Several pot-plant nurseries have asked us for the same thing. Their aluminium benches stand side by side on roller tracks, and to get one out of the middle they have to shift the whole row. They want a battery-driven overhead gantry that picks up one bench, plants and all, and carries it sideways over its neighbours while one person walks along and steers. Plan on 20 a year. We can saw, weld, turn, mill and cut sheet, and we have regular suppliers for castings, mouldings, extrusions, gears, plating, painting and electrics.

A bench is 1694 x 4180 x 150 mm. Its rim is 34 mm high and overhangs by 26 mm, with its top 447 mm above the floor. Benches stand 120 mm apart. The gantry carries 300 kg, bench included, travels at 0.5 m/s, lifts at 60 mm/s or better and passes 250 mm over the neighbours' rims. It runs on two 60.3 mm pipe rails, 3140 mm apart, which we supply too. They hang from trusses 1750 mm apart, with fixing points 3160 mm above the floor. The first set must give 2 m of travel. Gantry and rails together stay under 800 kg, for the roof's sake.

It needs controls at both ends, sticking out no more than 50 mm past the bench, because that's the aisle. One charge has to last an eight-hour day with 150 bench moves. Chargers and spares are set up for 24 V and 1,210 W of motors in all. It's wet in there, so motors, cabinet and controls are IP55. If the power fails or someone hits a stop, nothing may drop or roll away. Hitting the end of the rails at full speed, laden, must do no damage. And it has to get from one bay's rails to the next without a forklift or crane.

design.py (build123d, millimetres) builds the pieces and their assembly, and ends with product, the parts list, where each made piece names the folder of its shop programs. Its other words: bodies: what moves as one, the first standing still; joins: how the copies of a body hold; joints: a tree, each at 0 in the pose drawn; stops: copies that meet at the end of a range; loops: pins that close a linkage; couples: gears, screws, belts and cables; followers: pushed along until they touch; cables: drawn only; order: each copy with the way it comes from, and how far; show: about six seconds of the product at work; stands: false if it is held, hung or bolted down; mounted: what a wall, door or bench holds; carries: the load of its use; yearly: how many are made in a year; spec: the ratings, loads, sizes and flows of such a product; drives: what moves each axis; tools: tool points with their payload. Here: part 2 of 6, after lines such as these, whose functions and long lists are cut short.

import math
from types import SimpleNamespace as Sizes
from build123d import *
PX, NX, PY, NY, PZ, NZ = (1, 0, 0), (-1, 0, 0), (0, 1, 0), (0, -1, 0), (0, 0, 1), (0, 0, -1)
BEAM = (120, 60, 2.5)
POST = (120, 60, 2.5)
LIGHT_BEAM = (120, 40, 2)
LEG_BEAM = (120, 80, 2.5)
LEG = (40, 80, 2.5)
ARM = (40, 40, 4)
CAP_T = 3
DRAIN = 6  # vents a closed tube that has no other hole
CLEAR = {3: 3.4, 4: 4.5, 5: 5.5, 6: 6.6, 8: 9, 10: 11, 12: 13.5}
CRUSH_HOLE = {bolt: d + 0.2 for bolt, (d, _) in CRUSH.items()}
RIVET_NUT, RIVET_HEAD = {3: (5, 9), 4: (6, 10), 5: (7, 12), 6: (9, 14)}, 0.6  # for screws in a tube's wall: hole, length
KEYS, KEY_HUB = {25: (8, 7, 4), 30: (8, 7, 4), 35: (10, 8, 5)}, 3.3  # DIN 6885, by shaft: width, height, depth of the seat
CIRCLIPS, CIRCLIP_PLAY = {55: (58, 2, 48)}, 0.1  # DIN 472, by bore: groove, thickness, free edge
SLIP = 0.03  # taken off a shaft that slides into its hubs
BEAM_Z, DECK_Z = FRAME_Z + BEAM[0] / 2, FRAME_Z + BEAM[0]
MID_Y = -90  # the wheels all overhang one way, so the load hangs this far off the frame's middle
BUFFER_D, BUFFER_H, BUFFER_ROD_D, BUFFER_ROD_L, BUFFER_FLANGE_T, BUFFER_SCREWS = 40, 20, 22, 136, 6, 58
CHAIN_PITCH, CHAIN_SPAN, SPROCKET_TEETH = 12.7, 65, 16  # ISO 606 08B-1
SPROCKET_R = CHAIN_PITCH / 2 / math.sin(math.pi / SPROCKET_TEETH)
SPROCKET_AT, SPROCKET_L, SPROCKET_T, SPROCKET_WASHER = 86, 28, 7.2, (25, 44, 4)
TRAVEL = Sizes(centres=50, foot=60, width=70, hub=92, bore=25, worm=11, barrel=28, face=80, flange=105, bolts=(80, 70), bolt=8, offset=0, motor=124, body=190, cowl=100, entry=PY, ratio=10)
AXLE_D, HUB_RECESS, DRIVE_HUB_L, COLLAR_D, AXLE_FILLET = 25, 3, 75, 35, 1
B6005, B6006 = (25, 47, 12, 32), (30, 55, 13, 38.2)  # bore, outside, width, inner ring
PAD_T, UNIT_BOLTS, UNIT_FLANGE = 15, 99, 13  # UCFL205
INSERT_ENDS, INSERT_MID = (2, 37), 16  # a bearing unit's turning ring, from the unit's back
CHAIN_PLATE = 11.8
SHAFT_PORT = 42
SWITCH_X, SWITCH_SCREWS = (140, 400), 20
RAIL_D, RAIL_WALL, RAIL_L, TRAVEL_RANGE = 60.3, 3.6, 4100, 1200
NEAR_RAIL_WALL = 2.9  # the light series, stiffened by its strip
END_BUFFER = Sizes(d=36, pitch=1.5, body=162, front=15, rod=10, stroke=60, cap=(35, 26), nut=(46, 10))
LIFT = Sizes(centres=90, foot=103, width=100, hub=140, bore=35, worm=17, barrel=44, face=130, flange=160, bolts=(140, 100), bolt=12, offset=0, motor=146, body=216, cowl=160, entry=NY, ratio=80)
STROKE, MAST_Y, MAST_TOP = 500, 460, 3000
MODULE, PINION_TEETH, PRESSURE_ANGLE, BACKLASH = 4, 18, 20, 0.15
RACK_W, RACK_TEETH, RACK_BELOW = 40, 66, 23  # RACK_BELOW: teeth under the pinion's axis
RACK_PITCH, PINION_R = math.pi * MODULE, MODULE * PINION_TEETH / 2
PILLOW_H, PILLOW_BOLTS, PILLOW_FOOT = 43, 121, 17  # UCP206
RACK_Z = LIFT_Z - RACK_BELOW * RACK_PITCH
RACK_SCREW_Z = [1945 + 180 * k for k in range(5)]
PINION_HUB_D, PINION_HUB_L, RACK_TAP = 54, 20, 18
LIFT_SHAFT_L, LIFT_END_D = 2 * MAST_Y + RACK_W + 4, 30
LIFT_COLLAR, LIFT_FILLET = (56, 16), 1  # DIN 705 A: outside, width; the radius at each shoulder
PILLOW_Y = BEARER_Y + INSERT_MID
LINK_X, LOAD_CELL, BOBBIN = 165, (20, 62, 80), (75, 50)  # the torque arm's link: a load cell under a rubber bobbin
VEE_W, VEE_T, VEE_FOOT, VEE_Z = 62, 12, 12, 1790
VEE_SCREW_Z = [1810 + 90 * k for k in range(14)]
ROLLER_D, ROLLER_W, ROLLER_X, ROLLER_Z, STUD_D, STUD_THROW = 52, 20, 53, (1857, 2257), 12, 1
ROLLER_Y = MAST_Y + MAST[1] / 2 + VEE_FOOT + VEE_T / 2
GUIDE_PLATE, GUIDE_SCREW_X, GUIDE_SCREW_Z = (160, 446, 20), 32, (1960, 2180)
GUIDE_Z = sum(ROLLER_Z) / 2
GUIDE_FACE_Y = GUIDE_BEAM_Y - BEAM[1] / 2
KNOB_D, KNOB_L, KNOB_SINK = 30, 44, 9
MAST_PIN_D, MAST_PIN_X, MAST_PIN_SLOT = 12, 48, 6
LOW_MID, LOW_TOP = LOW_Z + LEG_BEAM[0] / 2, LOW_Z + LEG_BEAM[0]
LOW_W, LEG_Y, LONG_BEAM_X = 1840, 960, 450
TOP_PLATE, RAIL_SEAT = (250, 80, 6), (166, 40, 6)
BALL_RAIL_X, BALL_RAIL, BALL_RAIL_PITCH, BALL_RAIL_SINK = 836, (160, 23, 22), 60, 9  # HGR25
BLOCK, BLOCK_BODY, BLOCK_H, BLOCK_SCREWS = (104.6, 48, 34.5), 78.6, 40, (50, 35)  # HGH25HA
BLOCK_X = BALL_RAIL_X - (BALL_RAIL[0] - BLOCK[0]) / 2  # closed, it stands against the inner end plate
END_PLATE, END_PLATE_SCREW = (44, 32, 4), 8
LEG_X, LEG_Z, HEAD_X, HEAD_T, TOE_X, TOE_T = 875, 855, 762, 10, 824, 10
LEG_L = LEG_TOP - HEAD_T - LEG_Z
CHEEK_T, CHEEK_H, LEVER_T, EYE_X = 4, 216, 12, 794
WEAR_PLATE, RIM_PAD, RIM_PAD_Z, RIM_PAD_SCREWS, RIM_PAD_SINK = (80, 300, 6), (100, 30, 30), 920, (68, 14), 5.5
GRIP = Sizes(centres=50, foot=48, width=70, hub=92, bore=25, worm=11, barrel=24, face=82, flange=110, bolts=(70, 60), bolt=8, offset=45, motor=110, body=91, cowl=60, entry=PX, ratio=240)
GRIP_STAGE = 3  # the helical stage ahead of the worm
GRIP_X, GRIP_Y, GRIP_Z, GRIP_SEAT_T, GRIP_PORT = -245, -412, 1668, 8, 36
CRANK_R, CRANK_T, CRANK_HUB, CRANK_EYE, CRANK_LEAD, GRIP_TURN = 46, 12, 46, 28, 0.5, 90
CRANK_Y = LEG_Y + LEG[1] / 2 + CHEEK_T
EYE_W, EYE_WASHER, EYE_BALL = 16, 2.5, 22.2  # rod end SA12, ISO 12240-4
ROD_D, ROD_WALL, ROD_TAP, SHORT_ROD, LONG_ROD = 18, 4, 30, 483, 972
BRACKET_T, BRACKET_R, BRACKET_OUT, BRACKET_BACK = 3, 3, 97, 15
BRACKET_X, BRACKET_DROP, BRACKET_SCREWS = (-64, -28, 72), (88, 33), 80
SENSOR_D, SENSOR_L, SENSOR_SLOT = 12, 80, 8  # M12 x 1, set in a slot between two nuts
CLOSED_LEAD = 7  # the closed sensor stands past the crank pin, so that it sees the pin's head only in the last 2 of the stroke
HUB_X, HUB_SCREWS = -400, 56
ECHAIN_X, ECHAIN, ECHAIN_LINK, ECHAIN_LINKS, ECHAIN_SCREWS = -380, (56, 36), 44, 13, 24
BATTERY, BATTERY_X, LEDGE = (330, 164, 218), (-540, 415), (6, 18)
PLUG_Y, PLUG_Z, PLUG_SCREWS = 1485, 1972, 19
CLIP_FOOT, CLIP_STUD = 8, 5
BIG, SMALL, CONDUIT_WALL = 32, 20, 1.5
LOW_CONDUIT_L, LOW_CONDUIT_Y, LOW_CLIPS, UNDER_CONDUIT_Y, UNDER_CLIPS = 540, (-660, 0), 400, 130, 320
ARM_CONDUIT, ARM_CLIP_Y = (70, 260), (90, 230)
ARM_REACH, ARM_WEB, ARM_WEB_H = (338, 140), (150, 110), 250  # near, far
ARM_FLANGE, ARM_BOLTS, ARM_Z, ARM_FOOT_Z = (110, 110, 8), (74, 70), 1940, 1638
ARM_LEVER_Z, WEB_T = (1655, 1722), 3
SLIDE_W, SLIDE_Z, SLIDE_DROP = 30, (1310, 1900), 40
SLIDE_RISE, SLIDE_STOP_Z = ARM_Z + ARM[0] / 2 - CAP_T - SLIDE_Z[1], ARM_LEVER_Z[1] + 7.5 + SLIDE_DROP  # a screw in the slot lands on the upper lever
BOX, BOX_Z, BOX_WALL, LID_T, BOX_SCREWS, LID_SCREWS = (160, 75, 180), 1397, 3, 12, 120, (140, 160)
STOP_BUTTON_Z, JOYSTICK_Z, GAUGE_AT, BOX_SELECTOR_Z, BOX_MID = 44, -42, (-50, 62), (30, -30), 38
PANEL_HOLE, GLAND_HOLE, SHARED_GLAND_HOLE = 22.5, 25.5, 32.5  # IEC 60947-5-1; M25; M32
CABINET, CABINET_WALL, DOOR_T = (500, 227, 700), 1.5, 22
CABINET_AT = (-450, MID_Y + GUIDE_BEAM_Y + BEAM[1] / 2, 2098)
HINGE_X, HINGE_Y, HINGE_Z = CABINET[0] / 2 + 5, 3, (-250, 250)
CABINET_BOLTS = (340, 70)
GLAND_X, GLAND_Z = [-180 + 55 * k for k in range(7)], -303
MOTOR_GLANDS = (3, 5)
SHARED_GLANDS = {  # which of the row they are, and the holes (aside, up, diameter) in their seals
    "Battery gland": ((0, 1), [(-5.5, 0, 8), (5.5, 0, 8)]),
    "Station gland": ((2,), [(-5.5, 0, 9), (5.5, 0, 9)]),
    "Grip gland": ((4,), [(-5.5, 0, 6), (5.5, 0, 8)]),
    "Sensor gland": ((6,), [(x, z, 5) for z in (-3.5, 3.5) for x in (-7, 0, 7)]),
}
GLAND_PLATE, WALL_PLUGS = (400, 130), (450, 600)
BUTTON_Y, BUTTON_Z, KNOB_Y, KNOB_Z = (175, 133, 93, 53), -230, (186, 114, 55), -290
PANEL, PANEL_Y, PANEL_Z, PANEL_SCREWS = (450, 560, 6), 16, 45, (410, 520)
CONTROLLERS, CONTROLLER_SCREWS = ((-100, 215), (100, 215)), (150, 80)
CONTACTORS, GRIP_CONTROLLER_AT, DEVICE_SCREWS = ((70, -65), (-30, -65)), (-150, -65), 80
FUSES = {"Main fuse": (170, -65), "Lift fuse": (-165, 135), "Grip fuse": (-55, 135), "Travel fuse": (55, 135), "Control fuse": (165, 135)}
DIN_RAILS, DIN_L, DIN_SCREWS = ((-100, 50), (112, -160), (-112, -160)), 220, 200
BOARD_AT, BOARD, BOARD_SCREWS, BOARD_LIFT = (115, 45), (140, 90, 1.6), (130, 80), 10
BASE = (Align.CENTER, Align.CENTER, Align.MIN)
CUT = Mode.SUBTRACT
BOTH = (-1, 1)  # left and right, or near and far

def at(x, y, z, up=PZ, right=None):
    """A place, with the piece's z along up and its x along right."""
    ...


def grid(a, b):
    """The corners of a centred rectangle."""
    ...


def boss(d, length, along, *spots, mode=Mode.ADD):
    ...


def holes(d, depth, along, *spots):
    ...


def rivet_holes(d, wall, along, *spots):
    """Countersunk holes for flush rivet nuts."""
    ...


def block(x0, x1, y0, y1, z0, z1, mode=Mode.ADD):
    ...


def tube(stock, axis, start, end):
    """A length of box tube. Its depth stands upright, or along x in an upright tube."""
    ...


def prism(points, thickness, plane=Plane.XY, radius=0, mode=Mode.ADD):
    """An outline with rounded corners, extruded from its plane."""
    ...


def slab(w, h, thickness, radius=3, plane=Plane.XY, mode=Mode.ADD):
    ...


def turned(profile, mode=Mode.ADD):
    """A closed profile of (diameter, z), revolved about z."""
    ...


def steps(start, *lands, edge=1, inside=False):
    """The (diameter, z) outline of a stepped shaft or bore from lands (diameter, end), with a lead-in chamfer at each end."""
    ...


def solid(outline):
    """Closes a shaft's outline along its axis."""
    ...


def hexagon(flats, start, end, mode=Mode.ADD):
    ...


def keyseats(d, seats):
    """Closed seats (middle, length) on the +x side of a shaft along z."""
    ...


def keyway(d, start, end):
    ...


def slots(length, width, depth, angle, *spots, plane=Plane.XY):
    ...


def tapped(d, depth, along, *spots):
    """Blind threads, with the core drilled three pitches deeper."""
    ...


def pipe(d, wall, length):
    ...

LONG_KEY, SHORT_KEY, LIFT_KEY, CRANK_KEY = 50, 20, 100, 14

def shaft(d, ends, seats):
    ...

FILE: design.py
def make_rack():
    """Along x, teeth up, a gap's middle at each end."""
    lean = math.tan(math.radians(PRESSURE_ANGLE))
    half = RACK_PITCH / 4 + BACKLASH / 2
    root, tip = half - 1.25 * MODULE * lean, half + MODULE * lean
    with BuildPart() as p:
        with BuildSketch(Plane.XZ):
            Rectangle(RACK_TEETH * RACK_PITCH, RACK_W, align=Align.MIN)
            with Locations(*[(k * RACK_PITCH, RACK_W) for k in range(RACK_TEETH + 1)]):
                Polygon((-tip, 0), (-root, -2.25 * MODULE), (root, -2.25 * MODULE), (tip, 0), align=None, mode=CUT)
        extrude(amount=RACK_W / 2, both=True)
        tapped(8, RACK_TAP, PZ, *[(z - RACK_Z, 0, 0) for z in RACK_SCREW_Z])
    return p.part


PINION = steps(0, (2 * (PINION_R + MODULE), RACK_W), (PINION_HUB_D, RACK_W + PINION_HUB_L))
PINION_BORE = steps(0, (LIFT_END_D, RACK_W + PINION_HUB_L), inside=True)


def make_pinion():  # runs open, 2.1 m up in the middle of the frame
    angle = math.radians(PRESSURE_ANGLE)
    base, root, tip = PINION_R * math.cos(angle), PINION_R - 1.25 * MODULE, PINION_R + MODULE + 0.5

    def flank(r, side):
        roll = math.acos(min(base / r, 1))
        half = (RACK_PITCH / 2 + BACKLASH) / (2 * PINION_R) - (math.tan(angle) - angle) + math.tan(roll) - roll
        return r * math.cos(half), side * r * math.sin(half)

    with BuildSketch() as gap:
        with BuildLine():
            for side in BOTH:
                Line(flank(root, side), flank(base, side))
                Spline(*[flank(base + (tip - base) * (k / 6) ** 2, side) for k in range(7)])
            ThreePointArc(flank(root, -1), (root, 0), flank(root, 1))
            Line(flank(tip, -1), flank(tip, 1))
        make_face()
        fillet(gap.vertices().sort_by(Axis.X)[:2], MODULE / 2)
    with BuildPart() as p:
        turned(PINION + PINION_BORE[::-1])
        with BuildSketch():
            with PolarLocations(0, PINION_TEETH):
                add(gap.sketch)
        extrude(amount=RACK_W, mode=CUT)
        keyway(LIFT_END_D, 0, RACK_W + PINION_HUB_L)
        holes(6, PINION_HUB_D / 2, PX, (-PINION_HUB_D / 2, 0, RACK_W + PINION_HUB_L / 2))
    return p.part


SHOULDER_Y, SHOULDER_EDGE = PILLOW_Y - INSERT_ENDS[1], 0.5
LIFT_SHAFT = steps(-LIFT_SHAFT_L / 2, (LIFT_END_D - SLIP, -SHOULDER_Y), (LIFT.bore - SLIP, SHOULDER_Y), (LIFT_END_D - SLIP, LIFT_SHAFT_L / 2))
PINION_KEYS, WORM_WHEEL_KEYS = [(s * (MAST_Y - PINION_HUB_L / 2), LONG_KEY) for s in BOTH], [(0, LIFT_KEY)]
PINION_GAP = MAST_Y - RACK_W / 2 - PINION_HUB_L - PILLOW_Y + INSERT_ENDS[0]
PINION_SPACER, PINION_SPACER_BORE = steps(0, (37, PINION_GAP), edge=0.3), steps(0, (30.2, PINION_GAP), edge=0.3, inside=True)


def make_lift_shaft():  # its shoulders stand between the pillow blocks
    with BuildPart() as p:
        turned(solid(LIFT_SHAFT))
        chamfer(p.edges().filter_by(GeomType.CIRCLE).group_by(SortBy.RADIUS)[-1], SHOULDER_EDGE)
        fillet(p.edges().filter_by(GeomType.CIRCLE).filter_by_position(Axis.Z, -SHOULDER_Y - 0.1, SHOULDER_Y + 0.1).group_by(SortBy.RADIUS)[0], LIFT_FILLET)
        keyseats(LIFT.bore, WORM_WHEEL_KEYS)
        keyseats(LIFT_END_D, PINION_KEYS)
    return p.part


def make_pinion_spacer():
    with BuildPart() as p:
        turned(PINION_SPACER + PINION_SPACER_BORE[::-1])
    return p.part


GUIDE_STUDS = [(s * ROLLER_X, z - GUIDE_Z + STUD_THROW) for z in ROLLER_Z for s in BOTH]
GUIDE_SCREWS = [(s * GUIDE_SCREW_X, z - GUIDE_Z) for z in GUIDE_SCREW_Z for s in BOTH]


def make_guide_plate():
    with BuildPart() as p:
        Box(*GUIDE_PLATE, align=BASE)
        with Locations(*[(x, y, GUIDE_PLATE[2]) for x, y in GUIDE_STUDS]):
            CounterSinkHole(STUD_D / 2, STUD_D / 2 + 0.5, counter_sink_angle=90)  # 12 H7
        holes(10, GUIDE_PLATE[2], PZ, *[(x, y, 0) for x, y in GUIDE_SCREWS])
    return p.part


KNOB = steps(0, (KNOB_D, KNOB_L))
KNOB_BORE = [(CLEAR[8], 0), (CLEAR[8], KNOB_L - KNOB_SINK), (15, KNOB_L - KNOB_SINK), (15, KNOB_L)]


def make_mast_knob():
    with BuildPart() as p:
        turned(KNOB + KNOB_BORE[::-1])
    return p.part


# ---------------------------------------------------------------- lower frame and grip
BALL_RAIL_HOLES = [BALL_RAIL_X + k * BALL_RAIL_PITCH for k in (-1, 0, 1)]
TOP_PLATE_X = (LOW_W - TOP_PLATE[0]) / 2


def make_leg_beam():
    with BuildPart() as p:
        tube(LEG_BEAM, "X", CAP_T - LOW_W / 2, LOW_W / 2 - CAP_T)
        holes(GRIP_PORT, LEG_BEAM[1], NY, (GRIP_X, LEG_BEAM[1] / 2, GRIP_Z - LOW_MID))
        holes(CRUSH_HOLE[6], LEG_BEAM[0], NZ, *[(s * x, 0, LEG_BEAM[0] / 2) for s in BOTH for x in BALL_RAIL_HOLES])
        rivet_holes(5, LEG_BEAM[2], NZ, *[(x + s * span / 2, 0, LEG_BEAM[0] / 2) for x, span in ((GRIP_X, BRACKET_SCREWS), (HUB_X, HUB_SCREWS)) for s in BOTH])
    return p.part


def make_leg_beam_cap():
    with BuildPart() as p:
        slab(LEG_BEAM[1], LEG_BEAM[0], CAP_T, 2 * LEG_BEAM[2])
    return p.part


def make_long_beam():
    with BuildPart() as p:
        tube(LIGHT_BEAM, "Y", LEG_BEAM[1] / 2 - LEG_Y, LEG_Y - LEG_BEAM[1] / 2)
        rivet_holes(CLIP_STUD, LIGHT_BEAM[2], NZ, *[(0, y - MID_Y + s * LOW_CLIPS / 2, LIGHT_BEAM[0] / 2) for y in LOW_CONDUIT_Y for s in BOTH])
    return p.part


def make_mast_beam():
    with BuildPart() as p:
        tube(BEAM, "X", LIGHT_BEAM[1] / 2 - LONG_BEAM_X, LONG_BEAM_X - LIGHT_BEAM[1] / 2)
        holes(GRIP_PORT, BEAM[1], NY, (GRIP_X, BEAM[1] / 2, GRIP_Z - LOW_MID))
        holes(MAST_PIN_D + 0.1, BEAM[0], NZ, *[(s * MAST_PIN_X, 0, BEAM[0] / 2) for s in BOTH])
        rivet_holes(5, BEAM[2], PY, *[(ECHAIN_X + s * ECHAIN_SCREWS / 2, -BEAM[1] / 2, 30) for s in BOTH])
    return p.part


def make_top_plate():
    with BuildPart() as p:
        slab(*TOP_PLATE)
        holes(6, TOP_PLATE[2], PZ, *[(x - TOP_PLATE_X, 0, 0) for x in BALL_RAIL_HOLES])
    return p.part


def make_rail_seat():
    with BuildPart() as p:
        slab(*RAIL_SEAT)
        holes(CLEAR[6], RAIL_SEAT[2], PZ, *[(x - BALL_RAIL_X, 0, 0) for x in BALL_RAIL_HOLES])
    return p.part


def make_rail_end_plate():  # keeps the carriage on its rail; the inner one ends the closing stroke
    with BuildPart() as p:
        slab(*END_PLATE, 3, Plane((0, END_PLATE_SCREW - END_PLATE[1] / 2, 0)))
        holes(CLEAR[6], END_PLATE[2], PZ, (0, 0, 0))
    return p.part


def make_grip_seat():
    left, front = LIGHT_BEAM[1] / 2 - LONG_BEAM_X - GRIP_X, MID_Y - MAST_Y + BEAM[1] / 2 - GRIP_Y
    with BuildPart() as p:
        prism([(left, front), (55, front), (55, 50), (left, 50)], GRIP_SEAT_T, radius=8)
        holes(CLEAR[8], GRIP_SEAT_T, PZ, *[(x, y, 0) for x, y in grid(*GRIP.bolts)])
        holes(90, GRIP_SEAT_T, PZ, (-115, -30, 0))
    return p.part


def make_leg():
    with BuildPart() as p:
        tube(LEG, "Z", 0, LEG_L)
    return p.part


def make_leg_head():
    with BuildPart() as p:
        prism([(HEAD_X - BLOCK_X, -LEG[1] / 2), (LEG_X + LEG[0] / 2 - BLOCK_X, -LEG[1] / 2), (LEG_X + LEG[0] / 2 - BLOCK_X, LEG[1] / 2), (HEAD_X - BLOCK_X, LEG[1] / 2)], HEAD_T, radius=3)
        holes(CLEAR[6], HEAD_T, PZ, *[(x, y, 0) for x, y in grid(*BLOCK_SCREWS)])
    return p.part


def make_leg_cheek():
    with BuildPart() as p:
        prism([(HEAD_X - LEG_X, -3), (HEAD_X - LEG_X, -46), (-LEG[0] / 2, -CHEEK_H), (12, -CHEEK_H), (12, -3)], CHEEK_T, radius=2)
    return p.part


def make_leg_lever():
    with BuildPart() as p:
        prism([(-20, 24), (-20, -20), (-10, -60), (-10, -142), (58, -142), (58, -56), (20, 24)], LEVER_T, radius=6)
        holes(12, LEVER_T, PZ, (0, 0, 0))
    return p.part


def make_toe():
    with BuildPart() as p:
        prism([(TOE_X - LEG_X, -43), (23, -43), (23, 43), (TOE_X - LEG_X, 43)], TOE_T, radius=6)
        holes(10, TOE_T, PZ, (0, 0, 0))  # drain
    return p.part


def make_wear_plate():
    with BuildPart() as p:
        slab(*WEAR_PLATE, 2, Plane((0, WEAR_PLATE[1] / 2, 0)))
        holes(5, WEAR_PLATE[2], PZ, *[(x, RIM_PAD_Z - LEG_Z + y, 0) for x, y in grid(*RIM_PAD_SCREWS)])
    return p.part


def make_rim_pad():
    """A foot: on these four the gantry stands on a bench's rim, lifts its wheels off the rails and rides to another bay."""
    with BuildPart() as p:
        Box(*RIM_PAD, align=BASE)
        with Locations(*[(x, y, RIM_PAD[2]) for x, y in grid(*RIM_PAD_SCREWS)]):
            CounterBoreHole(CLEAR[5] / 2, 5, RIM_PAD_SINK)
    return p.part


GRIP_SHAFT = (-CRANK_Y - CRANK_T - 10, CRANK_Y + CRANK_T + 10)
CRANK_SEAT = CRANK_KEY + KEYS[GRIP.bore][0]  # for a key with square ends, which bears over the crank's whole width
GRIP_SHAFT_KEYS = [(-CRANK_Y - CRANK_KEY / 2, CRANK_SEAT), (GRIP_Y - MID_Y, LONG_KEY), (CRANK_Y + CRANK_KEY / 2, CRANK_SEAT)]
CRANK_SPACER, CRANK_GAP = (30, 2), CRANK_Y - LEG_Y + LEG_BEAM[1] / 2 + PAD_T + INSERT_ENDS[0]


def make_grip_shaft():
    return shaft(GRIP.bore, GRIP_SHAFT, GRIP_SHAFT_KEYS)


def make_crank_spacer():  # from the bearing's ring through the beam: the crank is pushed home on it
    return pipe(*CRANK_SPACER, CRANK_GAP)


def make_crank():  # runs open at 6 rpm, only while a hand holds its selector
    lean = math.asin((CRANK_HUB - CRANK_EYE) / 2 / CRANK_R)
    hub = (CRANK_HUB / 2 * math.sin(lean), CRANK_HUB / 2 * math.cos(lean))
    eye = (CRANK_R + CRANK_EYE / 2 * math.sin(lean), CRANK_EYE / 2 * math.cos(lean))
    with BuildPart() as p:
        with BuildSketch():
            Circle(CRANK_HUB / 2)
            with PolarLocations(CRANK_R, 2):
                Circle(CRANK_EYE / 2)
            with PolarLocations(0, 2):
                Polygon((hub[0], -hub[1]), (eye[0], -eye[1]), eye, hub, align=None)
        extrude(amount=CRANK_T)
        with Locations(at(0, 0, 0, NZ)):
            CounterSinkHole(GRIP.bore / 2, GRIP.bore / 2 + CRANK_LEAD, counter_sink_angle=90)
        holes(12, CRANK_T, PZ, *[(s * CRANK_R, 0, 0) for s in BOTH])
        keyway(GRIP.bore, 0, CRANK_T)
        holes(6, CRANK_HUB / 2, NY, (0, CRANK_HUB / 2, CRANK_T / 2))
    return p.part


def rod(length):
    with BuildPart() as p:
        boss(ROD_D, length, PZ, (0, 0, -length / 2))
        holes(ROD_D - 2 * ROD_WALL, length, PZ, (0, 0, -length / 2))
        for s in BOTH:
            holes(12, ROD_TAP, (0, 0, -s), (0, 0, s * length / 2))
    return p.part


def make_short_rod():
    return rod(SHORT_ROD)


def make_long_rod():
    return rod(LONG_ROD)


CRANK_SENSORS = [(CLOSED_LEAD, GRIP_Z + CRANK_R), (-CRANK_R, GRIP_Z)]  # facing the crank pin: closed, open


def make_sensor_bracket():
    left, step, right = BRACKET_X
    with BuildPart() as p:
        with BuildSketch(Plane.YZ.offset(left)) as section:
            low = BRACKET_T - BRACKET_DROP[0]
            Polygon((BRACKET_BACK, 0), (BRACKET_BACK, BRACKET_T), (-BRACKET_OUT, BRACKET_T), (-BRACKET_OUT, low), (BRACKET_T - BRACKET_OUT, low), (BRACKET_T - BRACKET_OUT, 0), align=None)
            fillet(section.vertices().sort_by_distance((-BRACKET_OUT, BRACKET_T))[0], BRACKET_R + BRACKET_T)
            fillet(section.vertices().sort_by_distance((BRACKET_T - BRACKET_OUT, 0))[0], BRACKET_R)
        extrude(amount=right - left)
        block(step, right, -BRACKET_OUT, BRACKET_T - BRACKET_OUT, low, BRACKET_T - BRACKET_DROP[1], CUT)
        holes(CLEAR[5], BRACKET_T, PZ, *[(s * BRACKET_SCREWS / 2, 0, 0) for s in BOTH])
        for (x, z), angle in zip(CRANK_SENSORS, (0, 90)):  # each slot lies along the pin's path
            slots(SENSOR_SLOT, SENSOR_D + 0.5, -BRACKET_T, angle, (x, z - LOW_TOP), plane=Plane.XZ.offset(BRACKET_OUT))
    return p.part


# ---------------------------------------------------------------- drop arms and cabinet
def make_arm_flange():
    with BuildPart() as p:
        slab(*ARM_FLANGE, 6)
        holes(CLEAR[10], ARM_FLANGE[2], PZ, *[(x, y, 0) for x, y in grid(*ARM_BOLTS)])
    return p.part


def make_near_arm():
    with BuildPart() as p:
        tube(ARM, "Y", ARM[1] - ARM_REACH[0], -ARM_FLANGE[2])
        rivet_holes(CLIP_STUD, ARM[2], NZ, *[(0, -y, ARM[0] / 2) for y in ARM_CLIP_Y])
    return p.part


def make_far_arm():
    with BuildPart() as p:
        tube(ARM, "Y", ARM[1] - ARM_REACH[1], -ARM_FLANGE[2])
        holes(DRAIN, ARM[2], PZ, (0, -40, -ARM[0] / 2))
    return p.part


DROP_L = ARM_Z + ARM[0] / 2 - CAP_T - ARM_FOOT_Z


def make_drop_tube():
    with BuildPart() as p:
        tube(ARM, "Z", 0, DROP_L)
        holes(CLEAR[8], ARM[2], PY, *[(0, -ARM[1] / 2, z - ARM_FOOT_Z) for z in ARM_LEVER_Z])
    return p.part


def make_drop_cap():
    with BuildPart() as p:
        slab(ARM[0], ARM[1], CAP_T, 2 * ARM[2])
    return p.part


def web(width):
    with BuildPart() as p:
        prism([(8, -8), (8, -ARM_WEB_H), (ARM[1], -ARM_WEB_H), (width, -ARM[0]), (width, -8)], WEB_T, radius=2)
    return p.part


def make_near_web():
    return web(ARM_WEB[0])


def make_far_web():
    return web(ARM_WEB[1])


SLIDE_SIDE = [(15, -12), (15, -4.1), (12.5, -4.1), (12.5, -7), (9.5, -7), (6.5, -4), (6.5, 4), (9.5, 7), (12.5, 7), (12.5, 4.1), (15, 4.1), (15, 12)]  # 30 x 30 profile, slot 8
SLIDE_OUTLINE = [(c * x - s * y, s * x + c * y) for c, s in ((1, 0), (0, 1), (-1, 0), (0, -1)) for x, y in SLIDE_SIDE]


def make_slide():
    with BuildPart() as p:
        prism(SLIDE_OUTLINE, SLIDE_Z[1] - SLIDE_Z[0])
        holes(6, SLIDE_W, PY, *[(0, -SLIDE_W / 2, BOX_Z - SLIDE_Z[0] + s * BOX_SCREWS / 2) for s in BOTH])
        holes(4, SLIDE_W, PY, (0, -SLIDE_W / 2, SLIDE_STOP_Z - SLIDE_Z[0]))
    return p.part


CONTROLLER_SPOTS = [(cx + x, cy + y) for cx, cy in CONTROLLERS for x, y in grid(*CONTROLLER_SCREWS)]
DEVICE_SPOTS = [(x + s * DEVICE_SCREWS / 2, y) for x, y in (*CONTACTORS, GRIP_CONTROLLER_AT, *FUSES.values()) for s in BOTH]
DIN_SPOTS = [(x + s * DIN_SCREWS / 2, y) for x, y in DIN_RAILS for s in BOTH]
BOARD_HOLES = [*grid(*BOARD_SCREWS), *[(0, s * BOARD_SCREWS[1] / 2) for s in BOTH]]
BOARD_SPOTS = [(BOARD_AT[0] + x, BOARD_AT[1] + y) for x, y in BOARD_HOLES]


def make_mounting_panel():
    with BuildPart() as p:
        slab(*PANEL, 8)
        holes(CLEAR[6], PANEL[2], PZ, *[(x, y, 0) for x, y in grid(*PANEL_SCREWS)])
        holes(4, PANEL[2], PZ, *[(x, y, 0) for x, y in CONTROLLER_SPOTS + DEVICE_SPOTS + DIN_SPOTS])
        holes(3, PANEL[2], PZ, *[(x, y, 0) for x, y in BOARD_SPOTS])
    return p.part


def make_relay_board():  # enables the grip's controller and frees the two brakes
    with BuildPart() as p:
        Box(*BOARD, align=BASE)
        holes(3.2, BOARD[2], PZ, *[(x, y, 0) for x, y in BOARD_HOLES])
    return p.part


# ---------------------------------------------------------------- bought: fasteners
FLATS = {5: 8, 6: 10, 8: 13, 10: 16, 12: 18, 20: 30}


def make_cap_screw(d, length):  # ISO 4762
    head, key = {3: (5.5, 2.5), 4: (7, 3), 5: (8.5, 4), 6: (10, 5), 8: (13, 6), 10: (16, 8), 12: (18, 10)}[d]
    with BuildPart() as p:
        turned([(0, -length), (d, -length), (d, 0), (head, 0), (head, d), (0, d)])
        hexagon(key, d / 2, d, CUT)
    return p.part


def make_button_screw(d, length):  # ISO 7380
    head, key = {4: (7.6, 2.5), 5: (9.5, 3), 6: (10.5, 4), 8: (14, 5)}[d]
    with BuildPart() as p:
        turned([(0, -length), (d, -length), (d, 0), (head, 0), (head, 0.1 * d), (0.8 * d, 0.55 * d), (0, 0.55 * d)])
        hexagon(key, 0.2 * d, 0.55 * d, CUT)
    return p.part


def make_bolt(d, length):  # ISO 4017
    with BuildPart() as p:
        hexagon(FLATS[d], 0, {6: 4, 8: 5.3, 10: 6.4, 12: 7.5}[d])
        boss(d, length, NZ, (0, 0, 0))
    return p.part


def make_lock_nut(d):  # ISO 7040
    height = {8: 6.8, 10: 8.4, 12: 10.8, 20: 18}[d]
    with BuildPart() as p:
        hexagon(FLATS[d], 0, height)
        boss(0.9 * FLATS[d], 0.3 * d, PZ, (0, 0, height))
        holes(d, 2 * height, PZ, (0, 0, 0))
    return p.part


def make_thin_nut(d, flats, height):
    with BuildPart() as p:
        hexagon(flats, 0, height)
        holes(d, height, PZ, (0, 0, 0))
    return p.part


def make_rivet_nut(d):  # the fold that grips behind the wall is left out
    hole, length = RIVET_NUT[d]
    with BuildPart() as p:
        turned([(d, 0), (hole + 2 * RIVET_HEAD, 0), (hole, -RIVET_HEAD), (hole, -length), (d, -length)])
    return p.part


def make_ring(bore, outside, width):  # a washer, or one ring of a bearing
    with BuildPart() as p:
        boss(outside, width, PZ, (0, 0, 0))
        holes(bore, width, PZ, (0, 0, 0))
    return p.part


def make_set_screw(d, length):  # ISO 4026
    with BuildPart() as p:
        boss(d, length, NZ, (0, 0, 0))
        hexagon(d / 2, -3, 0, CUT)
    return p.part


def make_key(d, length):  # DIN 6885 A
    width, height, _ = KEYS[d]
    with BuildPart() as p:
        with BuildSketch():
            SlotOverall(length, width)
        extrude(amount=height)
    return p.part


def make_crank_key():  # DIN 6885 B
    with BuildPart() as p:
        Box(CRANK_KEY, *KEYS[GRIP.bore][:2], align=BASE)
    return p.part


def make_circlip(d):  # its eyes are left out
    root, thickness, edge = CIRCLIPS[d]
    with BuildPart() as p:
        add(make_ring(*sorted((root, edge)), thickness))
        block(-d, 0, -2, 2, 0, thickness, CUT)
    return p.part

def make_lift_collar():  # two keep the lift gearbox in the middle of its shaft
    with BuildPart() as p:
        add(make_ring(LIFT.bore, *LIFT_COLLAR))
        holes(8, LIFT_COLLAR[0] / 2, PX, (0, 0, LIFT_COLLAR[1] / 2))
    return p.part


def make_pillar(d, flats, length, depth):  # hexagon spacer, male and female
    with BuildPart() as p:
        hexagon(flats, 0, length)
        boss(d, d + 3, NZ, (0, 0, 0))
        holes(d, depth, NZ, (0, 0, length))
    return p.part


def make_bobbin():  # takes up the shaft's run-out, and keeps side loads off the load cell
    d, h = BOBBIN
    with BuildPart() as p:
        turned(solid(steps(0, (d, 3), (d - 3, h - 3), (d, h), edge=0.5)))
        boss(12, 15, NZ, (0, 0, 0))
        holes(12, 18, NZ, (0, 0, h))
    return p.part


def make_buffer():
    with BuildPart() as p:
        turned(solid(steps(0, (BUFFER_D, BUFFER_H))))
        boss(8, 12, NZ, (0, 0, 0))
    return p.part


def make_end_buffer():  # threaded all along; z = 0 is the inner face of its rail stop
    b = END_BUFFER
    with BuildPart() as p:
        turned(solid(steps(b.front - b.body, (b.d, b.front))))
        holes(b.rod + 0.05, 2 * b.stroke, NZ, (0, 0, b.front))
    return p.part


def make_end_buffer_plunger():
    b = END_BUFFER
    neck = b.front + b.stroke
    with BuildPart() as p:
        turned(solid(steps(b.front - b.stroke / 2, (b.rod, neck), (b.cap[0], neck + b.cap[1]))))
    return p.part


def make_port_plug():
    with BuildPart() as p:
        turned([(0, 2), (44, 2), (46, 0), (SHAFT_PORT, 0), (SHAFT_PORT, -POST[2] - 0.1), (SHAFT_PORT + 0.7, -POST[2] - 0.1), (SHAFT_PORT - 1, -10), (39, -10), (39, 0), (0, 0)])
    return p.part


def pipe_plug(wall):  # its ribs are drawn as pressed in
    bore = RAIL_D - 2 * wall + 0.08
    with BuildPart() as p:
        turned([(0, CAP_T), (RAIL_D - 4, CAP_T), (RAIL_D, 0), (bore, 0), (bore, -14), (bore - 4, -14), (bore - 4, 0), (0, 0)])
    return p.part


def make_rail_plug():
    return pipe_plug(RAIL_WALL)


def make_near_rail_plug():
    return pipe_plug(NEAR_RAIL_WALL)


def make_tube_plug(stock):
    depth, width, wall = stock
    with BuildPart() as p:
        slab(depth, width, CAP_T, 2 * wall)
        slab(depth - 2 * wall + 0.08, width - 2 * wall + 0.08, -12, wall + 0.04)  # its ribs, as pressed in
        slab(depth - 2 * wall - 4, width - 2 * wall - 4, -12, 1, mode=CUT)
    return p.part


def make_conduit_bush(d):  # its ribs are drawn as pressed on
    bore = d - 2 * CONDUIT_WALL - 0.6
    with BuildPart() as p:
        turned([(bore, 0), (bore + 2, 1.5), (d + 2.4, 1.5), (d + 2.4, -10), (d - 0.08, -10), (d - 0.08, 0)])
    return p.part


def make_clip(d):  # round a conduit that lies along x
    with BuildPart() as p:
        boss(CLIP_STUD, 10, NZ, (0, 0, 0))
        boss(11, CLIP_FOOT, PZ, (0, 0, 0))
        boss(d + 3, 14, PX, (-7, 0, CLIP_FOOT + d / 2))
        block(-7, 7, -2, 2, CLIP_FOOT + d, CLIP_FOOT + d + 7)
        holes(d, 14, PX, (-7, 0, CLIP_FOOT + d / 2))
    return p.part


def make_clamp_lever():
    with BuildPart() as p:
        boss(8, 24.5, NZ, (0, 0, 10))
        turned([(0, 10), (13, 10), (18, 20), (18, 36), (0, 36)])
        prism([(0, 24), (62, 42), (62, 50), (0, 35)], 10, Plane.XZ.offset(-5), 2)
    return p.part


# ---------------------------------------------------------------- bought: bearings, guides, chain
def make_axle_bearing_ring():  # the inner ring of a 6006; its corners clear the axle's fillet
    bore, _, width, land = B6006
    with BuildPart() as p:
        turned([(land, 0), (land, width), *steps(0, (bore, width), edge=AXLE_FILLET + 0.1, inside=True)[::-1]])
    return p.part


def make_flange_unit():  # UCFL205
    with BuildPart() as p:
        prism([(-65, -13), (0, -35), (65, -13), (65, 13), (0, 35), (-65, 13)], UNIT_FLANGE, radius=10)
        boss(64, 27, PZ, (0, 0, 0))
        turned([(0, 0), (34.1, 0), (34.1, 8.95), (44.1, 8.95), (44.1, 23.05), (34.1, 23.05), (34.1, 27), (0, 27)], CUT)
        holes(16, UNIT_FLANGE, PZ, *[(s * UNIT_BOLTS / 2, 0, 0) for s in BOTH])
    return p.part


INSERT_SCREW = 32


def make_insert(bore):  # the turning ring of a bearing unit, with its set screw's hole; its corners clear a shoulder's fillet
    back, front = INSERT_ENDS
    with BuildPart() as p:
        turned([(bore + 9, back), (bore + 9, 9), (bore + 19, 9), (bore + 19, 23), (bore + 9, 23), (bore + 9, front), *steps(back, (bore, front), edge=LIFT_FILLET + 0.1, inside=True)[::-1]])
        holes(6, bore, PX, (0, 0, INSERT_SCREW))
    return p.part


def make_pillow_block():  # UCP206, its axis along z, its foot toward -x
    with BuildPart() as p:
        boss(80, 22, PZ, (0, 0, 5))
        block(-PILLOW_H, PILLOW_FOOT - PILLOW_H, -82.5, 82.5, -8, 40)
        prism([(-30, -48), (0, -39), (0, 39), (-30, 48)], 22, Plane.XY.offset(5))
        turned([(0, 0), (39.1, 0), (39.1, 8.95), (49.1, 8.95), (49.1, 23.05), (39.1, 23.05), (39.1, 27), (0, 27)], CUT)
        holes(17, PILLOW_FOOT, PX, *[(-PILLOW_H, s * PILLOW_BOLTS / 2, INSERT_MID) for s in BOTH])
    return p.part


def make_sprocket():
    with BuildPart() as p:
        with BuildSketch():
            Circle(69.5 / 2)
            with PolarLocations(SPROCKET_R, SPROCKET_TEETH):
                Circle(4.3, mode=CUT)
                Polygon((-1.5, -4), (4, -6.2), (4, 6.2), (-1.5, 4), align=None, mode=CUT)
        extrude(amount=SPROCKET_T)
        boss(48, SPROCKET_L, PZ, (0, 0, 0))
        holes(TRAVEL.bore, SPROCKET_L, PZ, (0, 0, 0))
        keyway(TRAVEL.bore, 0, SPROCKET_L)
        holes(6, 24, NX, (0, 0, 20))
    return p.part


def make_chain():
    """Endless, along x from the lower sprocket; its plates are drawn as two bands"""
    span = CHAIN_SPAN * CHAIN_PITCH
    turns = [2 * math.pi * k / SPROCKET_TEETH for k in range(1, SPROCKET_TEETH // 2)]
    rollers = [(k * CHAIN_PITCH, s * SPROCKET_R) for k in range(CHAIN_SPAN + 1) for s in BOTH]
    rollers += [(x + s * SPROCKET_R * math.sin(a), SPROCKET_R * math.cos(a)) for x, s in ((0, -1), (span, 1)) for a in turns]
    with BuildPart() as p:
        with BuildSketch(Plane.XY.offset(-3.3), Plane.XY.offset(SPROCKET_T + 0.3)):
            with Locations((span / 2, 0)):
                SlotCenterToCenter(span, 2 * SPROCKET_R + CHAIN_PLATE)
                SlotCenterToCenter(span, 2 * SPROCKET_R - CHAIN_PLATE, mode=CUT)
        extrude(amount=3)
        boss(8.5, SPROCKET_T + 0.6, PZ, *[(x, y, -0.3) for x, y in rollers])
    return p.part


def make_vee_rail():
    tip, top = VEE_W / 2, VEE_FOOT + VEE_T
    half = [(12, 0), (12, VEE_FOOT), (tip - 5, VEE_FOOT), (tip, VEE_FOOT + 5), (tip, top - 5), (tip - 5, top)]
    with BuildPart() as p:
        prism([(x, -y) for x, y in half] + [(-x, -y) for x, y in half[::-1]], MAST_TOP - VEE_Z)
        holes(CLEAR[8], top, NY, *[(0, 0, z - VEE_Z) for z in VEE_SCREW_Z])
    return p.part


ROLLER_ROOT = 2 * (ROLLER_X - VEE_W / 2 - 1) - 0.06


def make_roller():
    side, lip = ROLLER_W / 2, (ROLLER_D - ROLLER_ROOT) / 2
    with BuildPart() as p:
        turned([(20.1, -side), (ROLLER_D, -side), (ROLLER_D, -lip), (ROLLER_ROOT, 0), (ROLLER_D, lip), (ROLLER_D, side), (20.1, side), (20.1, 6.05), (28.1, 6.05), (28.1, -6.05), (20.1, -6.05)])
    return p.part


STUD_SEAT = GUIDE_FACE_Y - GUIDE_PLATE[2] - ROLLER_Y


def make_roller_stud():  # eccentric: a key in its tail sets the mast's play and the rack's mesh
    with BuildPart() as p:
        turned(solid(steps(0, (STUD_D - SLIP, STUD_SEAT + 17), (10, STUD_SEAT + 36), edge=0.5)))
        boss(20, STUD_SEAT + ROLLER_W / 2, PZ, (0, -STUD_THROW, -ROLLER_W / 2))
        boss(28, 12, PZ, (0, -STUD_THROW, -6))
        hexagon(5, STUD_SEAT + 31, STUD_SEAT + 36, CUT)
    return p.part


def ball_rail_section(play):
    w, h = BALL_RAIL[1] / 2 + play, BALL_RAIL[2] + play
    half = [(w, 0), (w, 7 + play), (w - 3, 10 + play), (w - 3, 13 - play), (w, 16 - play), (w, h)]
    return half + [(-y, z) for y, z in half[::-1]]


def make_ball_rail():
    with BuildPart() as p:
        prism(ball_rail_section(0), BALL_RAIL[0], Plane.YZ.offset(-BALL_RAIL[0] / 2))
        with Locations(*[(x - BALL_RAIL_X, 0, BALL_RAIL[2]) for x in BALL_RAIL_HOLES]):
            CounterBoreHole(3.5, 5.5, BALL_RAIL_SINK)
        for s in BOTH:
            holes(6, 14, (-s, 0, 0), (s * BALL_RAIL[0] / 2, 0, END_PLATE_SCREW))
    return p.part


def make_ball_carriage():
    with BuildPart() as p:
        block(-BLOCK_BODY / 2, BLOCK_BODY / 2, -BLOCK[1] / 2, BLOCK[1] / 2, BLOCK_H - BLOCK[2], BLOCK_H)
        block(-BLOCK[0] / 2, BLOCK[0] / 2, 1 - BLOCK[1] / 2, BLOCK[1] / 2 - 1, BLOCK_H - BLOCK[2], BLOCK_H - 1)
        prism(ball_rail_section(0.04), BLOCK[0], Plane.YZ.offset(-BLOCK[0] / 2), mode=CUT)
        holes(6, 8, NZ, *[(x, y, BLOCK_H) for x, y in grid(*BLOCK_SCREWS)])
    return p.part


def make_rod_end():  # its eye's axis is y, its shank points to -z
    with BuildPart() as p:
        boss(32, 12, PY, (0, -6, 0))
        boss(11, 21, NZ, (0, 0, 0))
        boss(12, 33, NZ, (0, 0, -21))
        Sphere(EYE_BALL / 2 + 0.04, rotation=(90, 0, 0), mode=CUT)
    return p.part


def make_rod_ball():
    with BuildPart() as p:
        Sphere(EYE_BALL / 2)
        Box(EYE_BALL + 2, EYE_BALL + 2, EYE_W, mode=Mode.INTERSECT)
        Hole(6.03)
    return p.part


# ---------------------------------------------------------------- bought: gearmotors
# A gearbox has its output along y and its worm along x, with the motor toward -x. Motor pieces stand on the flange, along z.
def make_gearbox(g):
    wheel_r, side = g.centres - g.worm - 0.5, g.width / 2
    with BuildPart() as p:
        boss(2 * wheel_r + 14, g.width, PY, (0, -side, 0))
        boss(g.bore + 45, g.hub - 4, PY, (0, 2 - g.hub / 2, 0))
        slab(2 * g.barrel, 2 * g.barrel, 2 * g.foot - 4, 8, Plane((4 - g.foot, 0, g.centres), x_dir=PY, z_dir=PX))
        boss(1.6 * g.barrel, g.face, NX, (0, 0, g.centres))
        boss(g.flange, 10, PX, (-g.face, 0, g.centres + g.offset))
        foot = Plane((g.foot, 0, 0), x_dir=PZ, z_dir=NX) if g.offset else Plane.XY.offset(-g.foot)
        slab(g.bolts[0] + 3 * g.bolt, g.bolts[1] + 2.5 * g.bolt, 2 * g.bolt, 6, foot)
        for y in (-side + 3, 0, side - 3):  # ribs
            slab(g.bolts[0] + 2 * g.bolt, 5, g.foot + (0 if g.offset else g.centres), 2, Plane(foot.origin + Vector(0, y, 0), foot.x_dir, foot.z_dir))
        if g.offset:  # the case of the helical stage
            boss(80, 24, PX, (-g.face, 0, g.centres), (-g.face, 0, g.centres + g.offset))
            holes(70, 14, PX, (5 - g.face, 0, g.centres))
            holes(26, 19, PX, (-g.face, 0, g.centres + g.offset))
        holes(2 * wheel_r + 3, 28.1, PY, (0, -14.05, 0))
        holes(g.bore + 15.1, g.hub, PY, (0, -g.hub / 2, 0))
        holes(2 * g.worm + 3, g.centres + 0.1, PX, (-g.centres / 2 - 0.05, 0, g.centres))
        holes(1.5 * g.worm + 0.1, g.face + g.foot - (15 if g.offset else 8), NX, (g.foot - 8, 0, g.centres))
        holes(g.bolt, 2 * g.bolt - 2, tuple(foot.z_dir), *[tuple(foot.from_local_coords((x, y, 0))) for x, y in grid(*g.bolts)])
    return p.part


def make_worm_wheel(g):
    with BuildPart() as p:
        boss(g.bore + 15, g.hub, PZ, (0, 0, -g.hub / 2))
        boss(2 * (g.centres - g.worm) - 1, 28, PZ, (0, 0, -14))
        holes(g.bore, g.hub, PZ, (0, 0, -g.hub / 2))
        keyway(g.bore, -g.hub / 2, g.hub / 2)
    return p.part


def make_worm(g):
    with BuildPart() as p:
        boss(1.5 * g.worm, g.face + g.foot - (17 if g.offset else 10), PZ, (0, 0, 10 - g.foot))
        boss(2 * g.worm, g.centres, PZ, (0, 0, -g.centres / 2))
        if g.offset:
            boss(2 * g.offset * GRIP_STAGE / (GRIP_STAGE + 1) - 0.5, 10, PZ, (0, 0, g.face - 17))
    return p.part


def motor_entry(g, out):
    """A point on the axis of the terminal box's gland, so far out from the box."""
    return tuple(Vector(g.motor / 2 + 12, 0, 45) + Vector(g.entry) * (out + (13 if g.entry == PX else 35)))


def make_motor(g):
    core = g.motor - 18
    with BuildPart() as p:
        with BuildSketch(Plane.XY.offset(14)):
            Circle(core / 2)
            with PolarLocations(core / 2 + 2, 24):
                Rectangle(12, 3)
        extrude(amount=g.body - 24)
        boss(core, g.body, PZ, (0, 0, 0))
        boss(g.flange, 8, PZ, (0, 0, 0))
        boss(g.motor - 3, 10, PZ, (0, 0, g.body - 10))
        slab(70, 70, 44, 6, Plane((core / 2 - 10, 0, 45), x_dir=PY, z_dir=PX))  # terminal box
        slab(74, 74, 5, 8, Plane((core / 2 + 34, 0, 45), x_dir=PY, z_dir=PX))  # its lid, and the lid's screws
        boss(8, 2.5, PX, *[(core / 2 + 39, y, 45 + z) for y, z in grid(56, 56)])
        boss(22, 16, g.entry, motor_entry(g, 0))
        holes(core * 0.6 + 1, g.body - 24, PZ, (0, 0, 12))
        holes(14.1, g.body, PZ, (0, 0, 0))
    return p.part


def make_rotor(g):
    fan = g.body + g.cowl - 34
    with BuildPart() as p:
        turned(solid(steps(0, (14, 12.05), (22, 20), ((g.motor - 18) * 0.6, g.body - 36), (30, g.body - 12.05), (14, fan), (g.motor - 40, fan + 3), edge=0.5)))
        with BuildSketch(Plane.XY.offset(fan + 3)):
            with PolarLocations(g.motor / 4 - 6, 8):
                Rectangle(g.motor / 2 - 32, 2)
        extrude(amount=16)
        if g.offset:
            boss(14, 7, NZ, (0, 0, 0.5))
            boss(2 * g.offset / (GRIP_STAGE + 1) - 0.5, 11, NZ, (0, 0, -6))
    return p.part


def make_brake(g):
    with BuildPart() as p:
        turned([(15, 0), (g.motor - 30, 0), (g.motor - 30, 8), (g.motor - 40, 8), (g.motor - 40, 16), (g.motor - 30, 16), (g.motor - 30, 48), (15, 48)])
    return p.part


def make_fan_cover(g):
    d, h = g.motor, g.cowl
    with BuildPart() as p:
        turned([(d - 3, -8), (d, -8), (d, h - 18), (d - 8, h - 7), (d - 28, h), (0, h), (0, h - 1.5), (d - 29, h - 1.5), (d - 10.5, h - 8), (d - 3, h - 18.5)])
        with BuildSketch(Plane.XY.offset(h)):
            with Locations(*[(13 * i, 13 * j) for i in range(-4, 5) for j in range(-4, 5) if 13 * math.hypot(i, j) < d / 2 - 23]):
                Rectangle(9, 9)
        extrude(amount=-2, mode=CUT)
    return p.part


# ---------------------------------------------------------------- bought: electrics
TERMINAL_X = 135


def make_battery():
    with BuildPart() as p:
        slab(BATTERY[0] - 4, BATTERY[1], BATTERY[2] - 18, 8)
        slab(BATTERY[0] - 30, BATTERY[1] + 2 * LEDGE[0], LEDGE[1], 3)
        for s in BOTH:
            for y in (-45, 0, 45):
                block(s * (BATTERY[0] / 2 - 5), s * BATTERY[0] / 2, y - 14, y + 14, 30, BATTERY[2] - 36, CUT)
    return p.part


def make_battery_lid():
    with BuildPart() as p:
        slab(BATTERY[0], BATTERY[1] + 6, 18, 9)
        slab(220, 60, 27, 6, Plane((0, 40, 0)))
        boss(26, 29, PZ, *[(x, -35, 0) for x in (-90, -54, -18, 18, 54, 90)])
        boss(18, 30, PZ, *[(s * TERMINAL_X, 0, 0) for s in BOTH])
        holes(8, 14, NZ, *[(s * TERMINAL_X, 0, 30) for s in BOTH])
    return p.part


def make_pole_fitting(height):  # a lug or a fuse under its cover, bolted to a pole
    with BuildPart() as p:
        slab(26, 24, height, 8)
        boss(8, 11, NZ, (0, 0, 0))
    return p.part


def make_battery_socket():  # SB50 housing; its leads leave toward -x
    with BuildPart() as p:
        slab(48, 36.5, 16, 2, Plane((1, 0, 0)))
        holes(3.6, 16, PZ, *[(0, s * PLUG_SCREWS / 2, 0) for s in BOTH])
        block(12, 25, -15, 15, 3, 13, CUT)
    return p.part


def make_battery_plug():
    with BuildPart() as p:
        block(12, 25, -15, 15, 3, 13)
        block(25, 68, -18, 18, 0.5, 16)
        block(60, 68, -22, 22, 0.5, 19)
    return p.part


def make_cabinet():
    w, d, h = CABINET
    t = CABINET_WALL
    with BuildPart() as p:
        slab(w, h, -d, 4, Plane.XZ)
        block(t - w / 2, w / 2 - t, t, d - t, t - h / 2, h / 2 - t, CUT)
        block(20 - w / 2, w / 2 - 20, t, d, 20 - h / 2, h / 2 - 20, CUT)
        boss(14, PANEL_Y, PY, *[(x, 0, PANEL_Z + z) for x, z in grid(*PANEL_SCREWS)])
        holes(6, 12, NY, *[(x, PANEL_Y, PANEL_Z + z) for x, z in grid(*PANEL_SCREWS)])
        holes(CLEAR[8], t, PY, *[(x, 0, BEAM_Z - CABINET_AT[2] + z) for x, z in grid(*CABINET_BOLTS)])
        for k, x in enumerate(GLAND_X):
            holes(GLAND_HOLE if k in MOTOR_GLANDS else SHARED_GLAND_HOLE, t, PY, (x, 0, GLAND_Z))
        boss(14, 2, NY, *[(x, 0, z) for x, z in grid(*WALL_PLUGS)])  # plugs in the wall-fixing holes
        slab(*GLAND_PLATE, -2, 6, Plane((0, d / 2, -h / 2)))  # blank gland plate, and its screws
        boss(9, 4, NZ, *[(x * k / 3, d / 2 + y, -h / 2 - 2) for x, y in grid(GLAND_PLATE[0] - 22, GLAND_PLATE[1] - 22) for k in (1, 3)])
        holes(PANEL_HOLE, t, PX, *[(-w / 2, y, BUTTON_Z) for y in BUTTON_Y], *[(-w / 2, y, KNOB_Z) for y in KNOB_Y])
        for z in HINGE_Z:
            boss(5, 60, PZ, (HINGE_X, d + HINGE_Y, z - 30))
            for s in BOTH:
                block(w / 2 - 1, HINGE_X, d - 14, d, z + s * 20.1, z + s * 32.1)
                boss(10, 12, (0, 0, s), (HINGE_X, d + HINGE_Y, z + s * 20.1))
        for s, z in zip(BOTH, VENT_Z):
            block(s * w / 2, s * (w / 2 - t), VENT_Y - 46, VENT_Y + 46, z - 46, z + 46, CUT)
    return p.part


VENT_Y, VENT_Z = 160, (282, -140)  # air leaves high on the left; it enters low on the right


def make_cabinet_door():
    w, _, h = CABINET
    with BuildPart() as p:
        slab(w - 4, h - 4, -DOOR_T, 4, Plane.XZ)
        slab(w - 7, h - 7, CABINET_WALL - DOOR_T, 3, Plane.XZ, CUT)
        boss(28, 5, PY, *[(45 - w / 2, DOOR_T, s * 230) for s in BOTH])  # quarter-turn locks
        for z in HINGE_Z:
            block(w / 2 - 3, HINGE_X, HINGE_Y, HINGE_Y + 5, z - 20, z + 20)
            boss(10, 40, PZ, (HINGE_X, HINGE_Y, z - 20))
            holes(5.1, 40, PZ, (HINGE_X, HINGE_Y, z - 20))
    return p.part


def make_vent():
    with BuildPart() as p:
        slab(126, 130, 10, 4)
        block(-46, 46, -46, 46, -12, 0)
        block(-43, 43, -43, 43, -12, 5, CUT)
        with BuildSketch(Plane.XY.offset(3)):
            with Locations(*[(0, y) for y in range(-60, 100, 16)]):
                Polygon((-56, -38), (-2, -2), (-2, 6), (-56, -30), align=None)
                Polygon((2, -2), (56, -38), (56, -30), (2, 6), align=None)
            Rectangle(112, 116, mode=Mode.INTERSECT)
        extrude(amount=7, mode=CUT)
    return p.part


def cable_gland(d, flats, ways):
    """Its seal is drawn closed on the cables, in one with its body"""
    with BuildPart() as p:
        hexagon(flats, 0, 5)
        turned([(0, -10), (d, -10), (d, 8), (d + 4, 8), (d + 4, 24), (d - 2, 30), (0, 30)])
        holes(d - 7, 26, PZ, (0, 0, -10))
        for x, y, size in ways:
            holes(size, 14, PZ, (x, y, 16))
    return p.part


def make_gland():
    return cable_gland(25, 30, [(0, 0, 12)])


def make_shared_gland(name):
    return cable_gland(32, 38, SHARED_GLANDS[name][1])


def panel_device(*front):
    """What a 22 mm control has behind its panel, and its turned front."""
    turned([(0, -48), (20, -48), (20, -14), (22, -14), (22, 0), *front])


def make_push_button():
    with BuildPart() as p:
        panel_device((30, 0), (28, 10), (23, 10), (22, 13), (0, 13))
    return p.part


def make_lamp():
    with BuildPart() as p:
        panel_device((29, 0), (29, 6), (26, 14), (16, 19), (0, 20))
    return p.part


def make_selector():
    with BuildPart() as p:
        panel_device((30, 0), (28, 11), (0, 11))
        slab(7, 27, 28, 2)
    return p.part


def make_key_switch():  # with its key in it
    with BuildPart() as p:
        panel_device((30, 0), (28, 11), (20, 11), (20, 18), (0, 18))
        prism([(-4, 17), (4, 17), (4, 24), (11, 28), (11, 44), (-11, 44), (-11, 28), (-4, 24)], 3, Plane.YZ.offset(-1.5), 1)
    return p.part


def make_isolator():
    with BuildPart() as p:
        panel_device((56, 0), (56, 8), (48, 10), (46, 18), (0, 18))
    return p.part


def make_gauge():
    with BuildPart() as p:
        panel_device((0, 0))
        slab(32, 25, 4, 2)
    return p.part


def make_stop_switch():
    with BuildPart() as p:
        panel_device((60, 0), (60, 1.5), (30, 1.5), (28, 16), (16.1, 16), (16.1, 2), (0, 2))
    return p.part


def make_stop_button():
    with BuildPart() as p:
        turned([(0, 6), (16, 6), (16, 20), (30, 20), (40, 28), (40, 36), (30, 41), (0, 43)])
    return p.part


PIVOT = 24


def make_joystick():
    with BuildPart() as p:
        panel_device((76, 0), (76, 10), (66, 14), (66, 20), (54, 24), (54, 30), (40, 38), (30, 38), (14, PIVOT), (0, PIVOT))
        with Locations((0, 0, PIVOT)):
            Sphere(12.05, mode=CUT)
    return p.part


def make_joystick_lever():
    with BuildPart() as p:
        Sphere(12)
        turned([(0, 0), (10, 0), (10, 24), (26, 30), (30, 60), (32, 124), (26, 131), (0, 132)])
    return p.part


def make_control_box():
    w, d, h = BOX
    with BuildPart() as p:
        slab(w, h, d, 6, Plane.XZ)
        slab(w - 2 * BOX_WALL, h - 2 * BOX_WALL, d, 3, Plane.XZ.offset(BOX_WALL), CUT)
        boss(16, d, NY, *[(x, 0, z) for x, z in grid(*LID_SCREWS)])
        holes(4, 12, PY, *[(x, -d, z) for x, z in grid(*LID_SCREWS)])
        holes(CLEAR[6], BOX_WALL, NY, *[(0, 0, s * BOX_SCREWS / 2) for s in BOTH])
        holes(GLAND_HOLE, BOX_WALL, NZ, (0, -BOX_MID, h / 2))
        holes(PANEL_HOLE, BOX_WALL, NX, *[(w / 2, -BOX_MID, z) for z in BOX_SELECTOR_Z])
    return p.part


def make_box_lid():
    w, _, h = BOX
    with BuildPart() as p:
        slab(w, h, LID_T, 6, Plane.XZ)
        slab(w - 2 * BOX_WALL, h - 2 * BOX_WALL, LID_T - BOX_WALL, 3, Plane.XZ, CUT)
        boss(16, LID_T, NY, *[(x, 0, z) for x, z in grid(*LID_SCREWS)])
        with Locations(*[at(x, -LID_T, z, NY) for x, z in grid(*LID_SCREWS)]):
            CounterBoreHole(CLEAR[4] / 2, 4, 4)
        holes(PANEL_HOLE, LID_T, NY, (0, 0, STOP_BUTTON_Z), (0, 0, JOYSTICK_Z), (GAUGE_AT[0], 0, GAUGE_AT[1]))
    return p.part


def make_sensor(d, length):  # its face at z = 0, its lead at the far end
    with BuildPart() as p:
        turned([(0, 0), (d, 0), (d, length - 4), (7, length - 4), (6, length), (0, length)])
    return p.part


def make_load_cell():  # S type, its lead toward -y
    t, w, h = LOAD_CELL
    with BuildPart() as p:
        block(-t / 2, t / 2, -w / 2, w / 2, 2, h - 2)
        block(-t / 2, t / 2, -t / 2, t / 2, 0, h)
        for s in BOTH:
            block(-t / 2, t / 2, -s * w / 2, s * (w / 2 - 14), h / 2 + s * 16, h / 2 + s * 20, CUT)
            holes(12, 18, (0, 0, -s), (0, 0, (1 + s) * h / 2))
        boss(10, 10, NY, (0, -w / 2, h / 2))
    return p.part


def make_sensor_hub():
    with BuildPart() as p:
        slab(70, 30, 6, 4)
        slab(42, 30, 26, 4)
        holes(CLEAR[5], 6, PZ, *[(s * HUB_SCREWS / 2, 0, 0) for s in BOTH])
    return p.part


SWITCH_SHAFT, SWITCH_LEVER, SWITCH_ROLLER = 52, 38, 18


def make_limit_switch():  # EN 50047
    with BuildPart() as p:
        block(-15.5, 15.5, -25, 38, 0, 30)
        block(-13, 13, 38, 64, 2, 34)
        holes(CLEAR[4], 30, PZ, *[(s * SWITCH_SCREWS / 2, 0, 0) for s in BOTH])
        holes(8, 14, NZ, (0, SWITCH_SHAFT, 34))
    return p.part
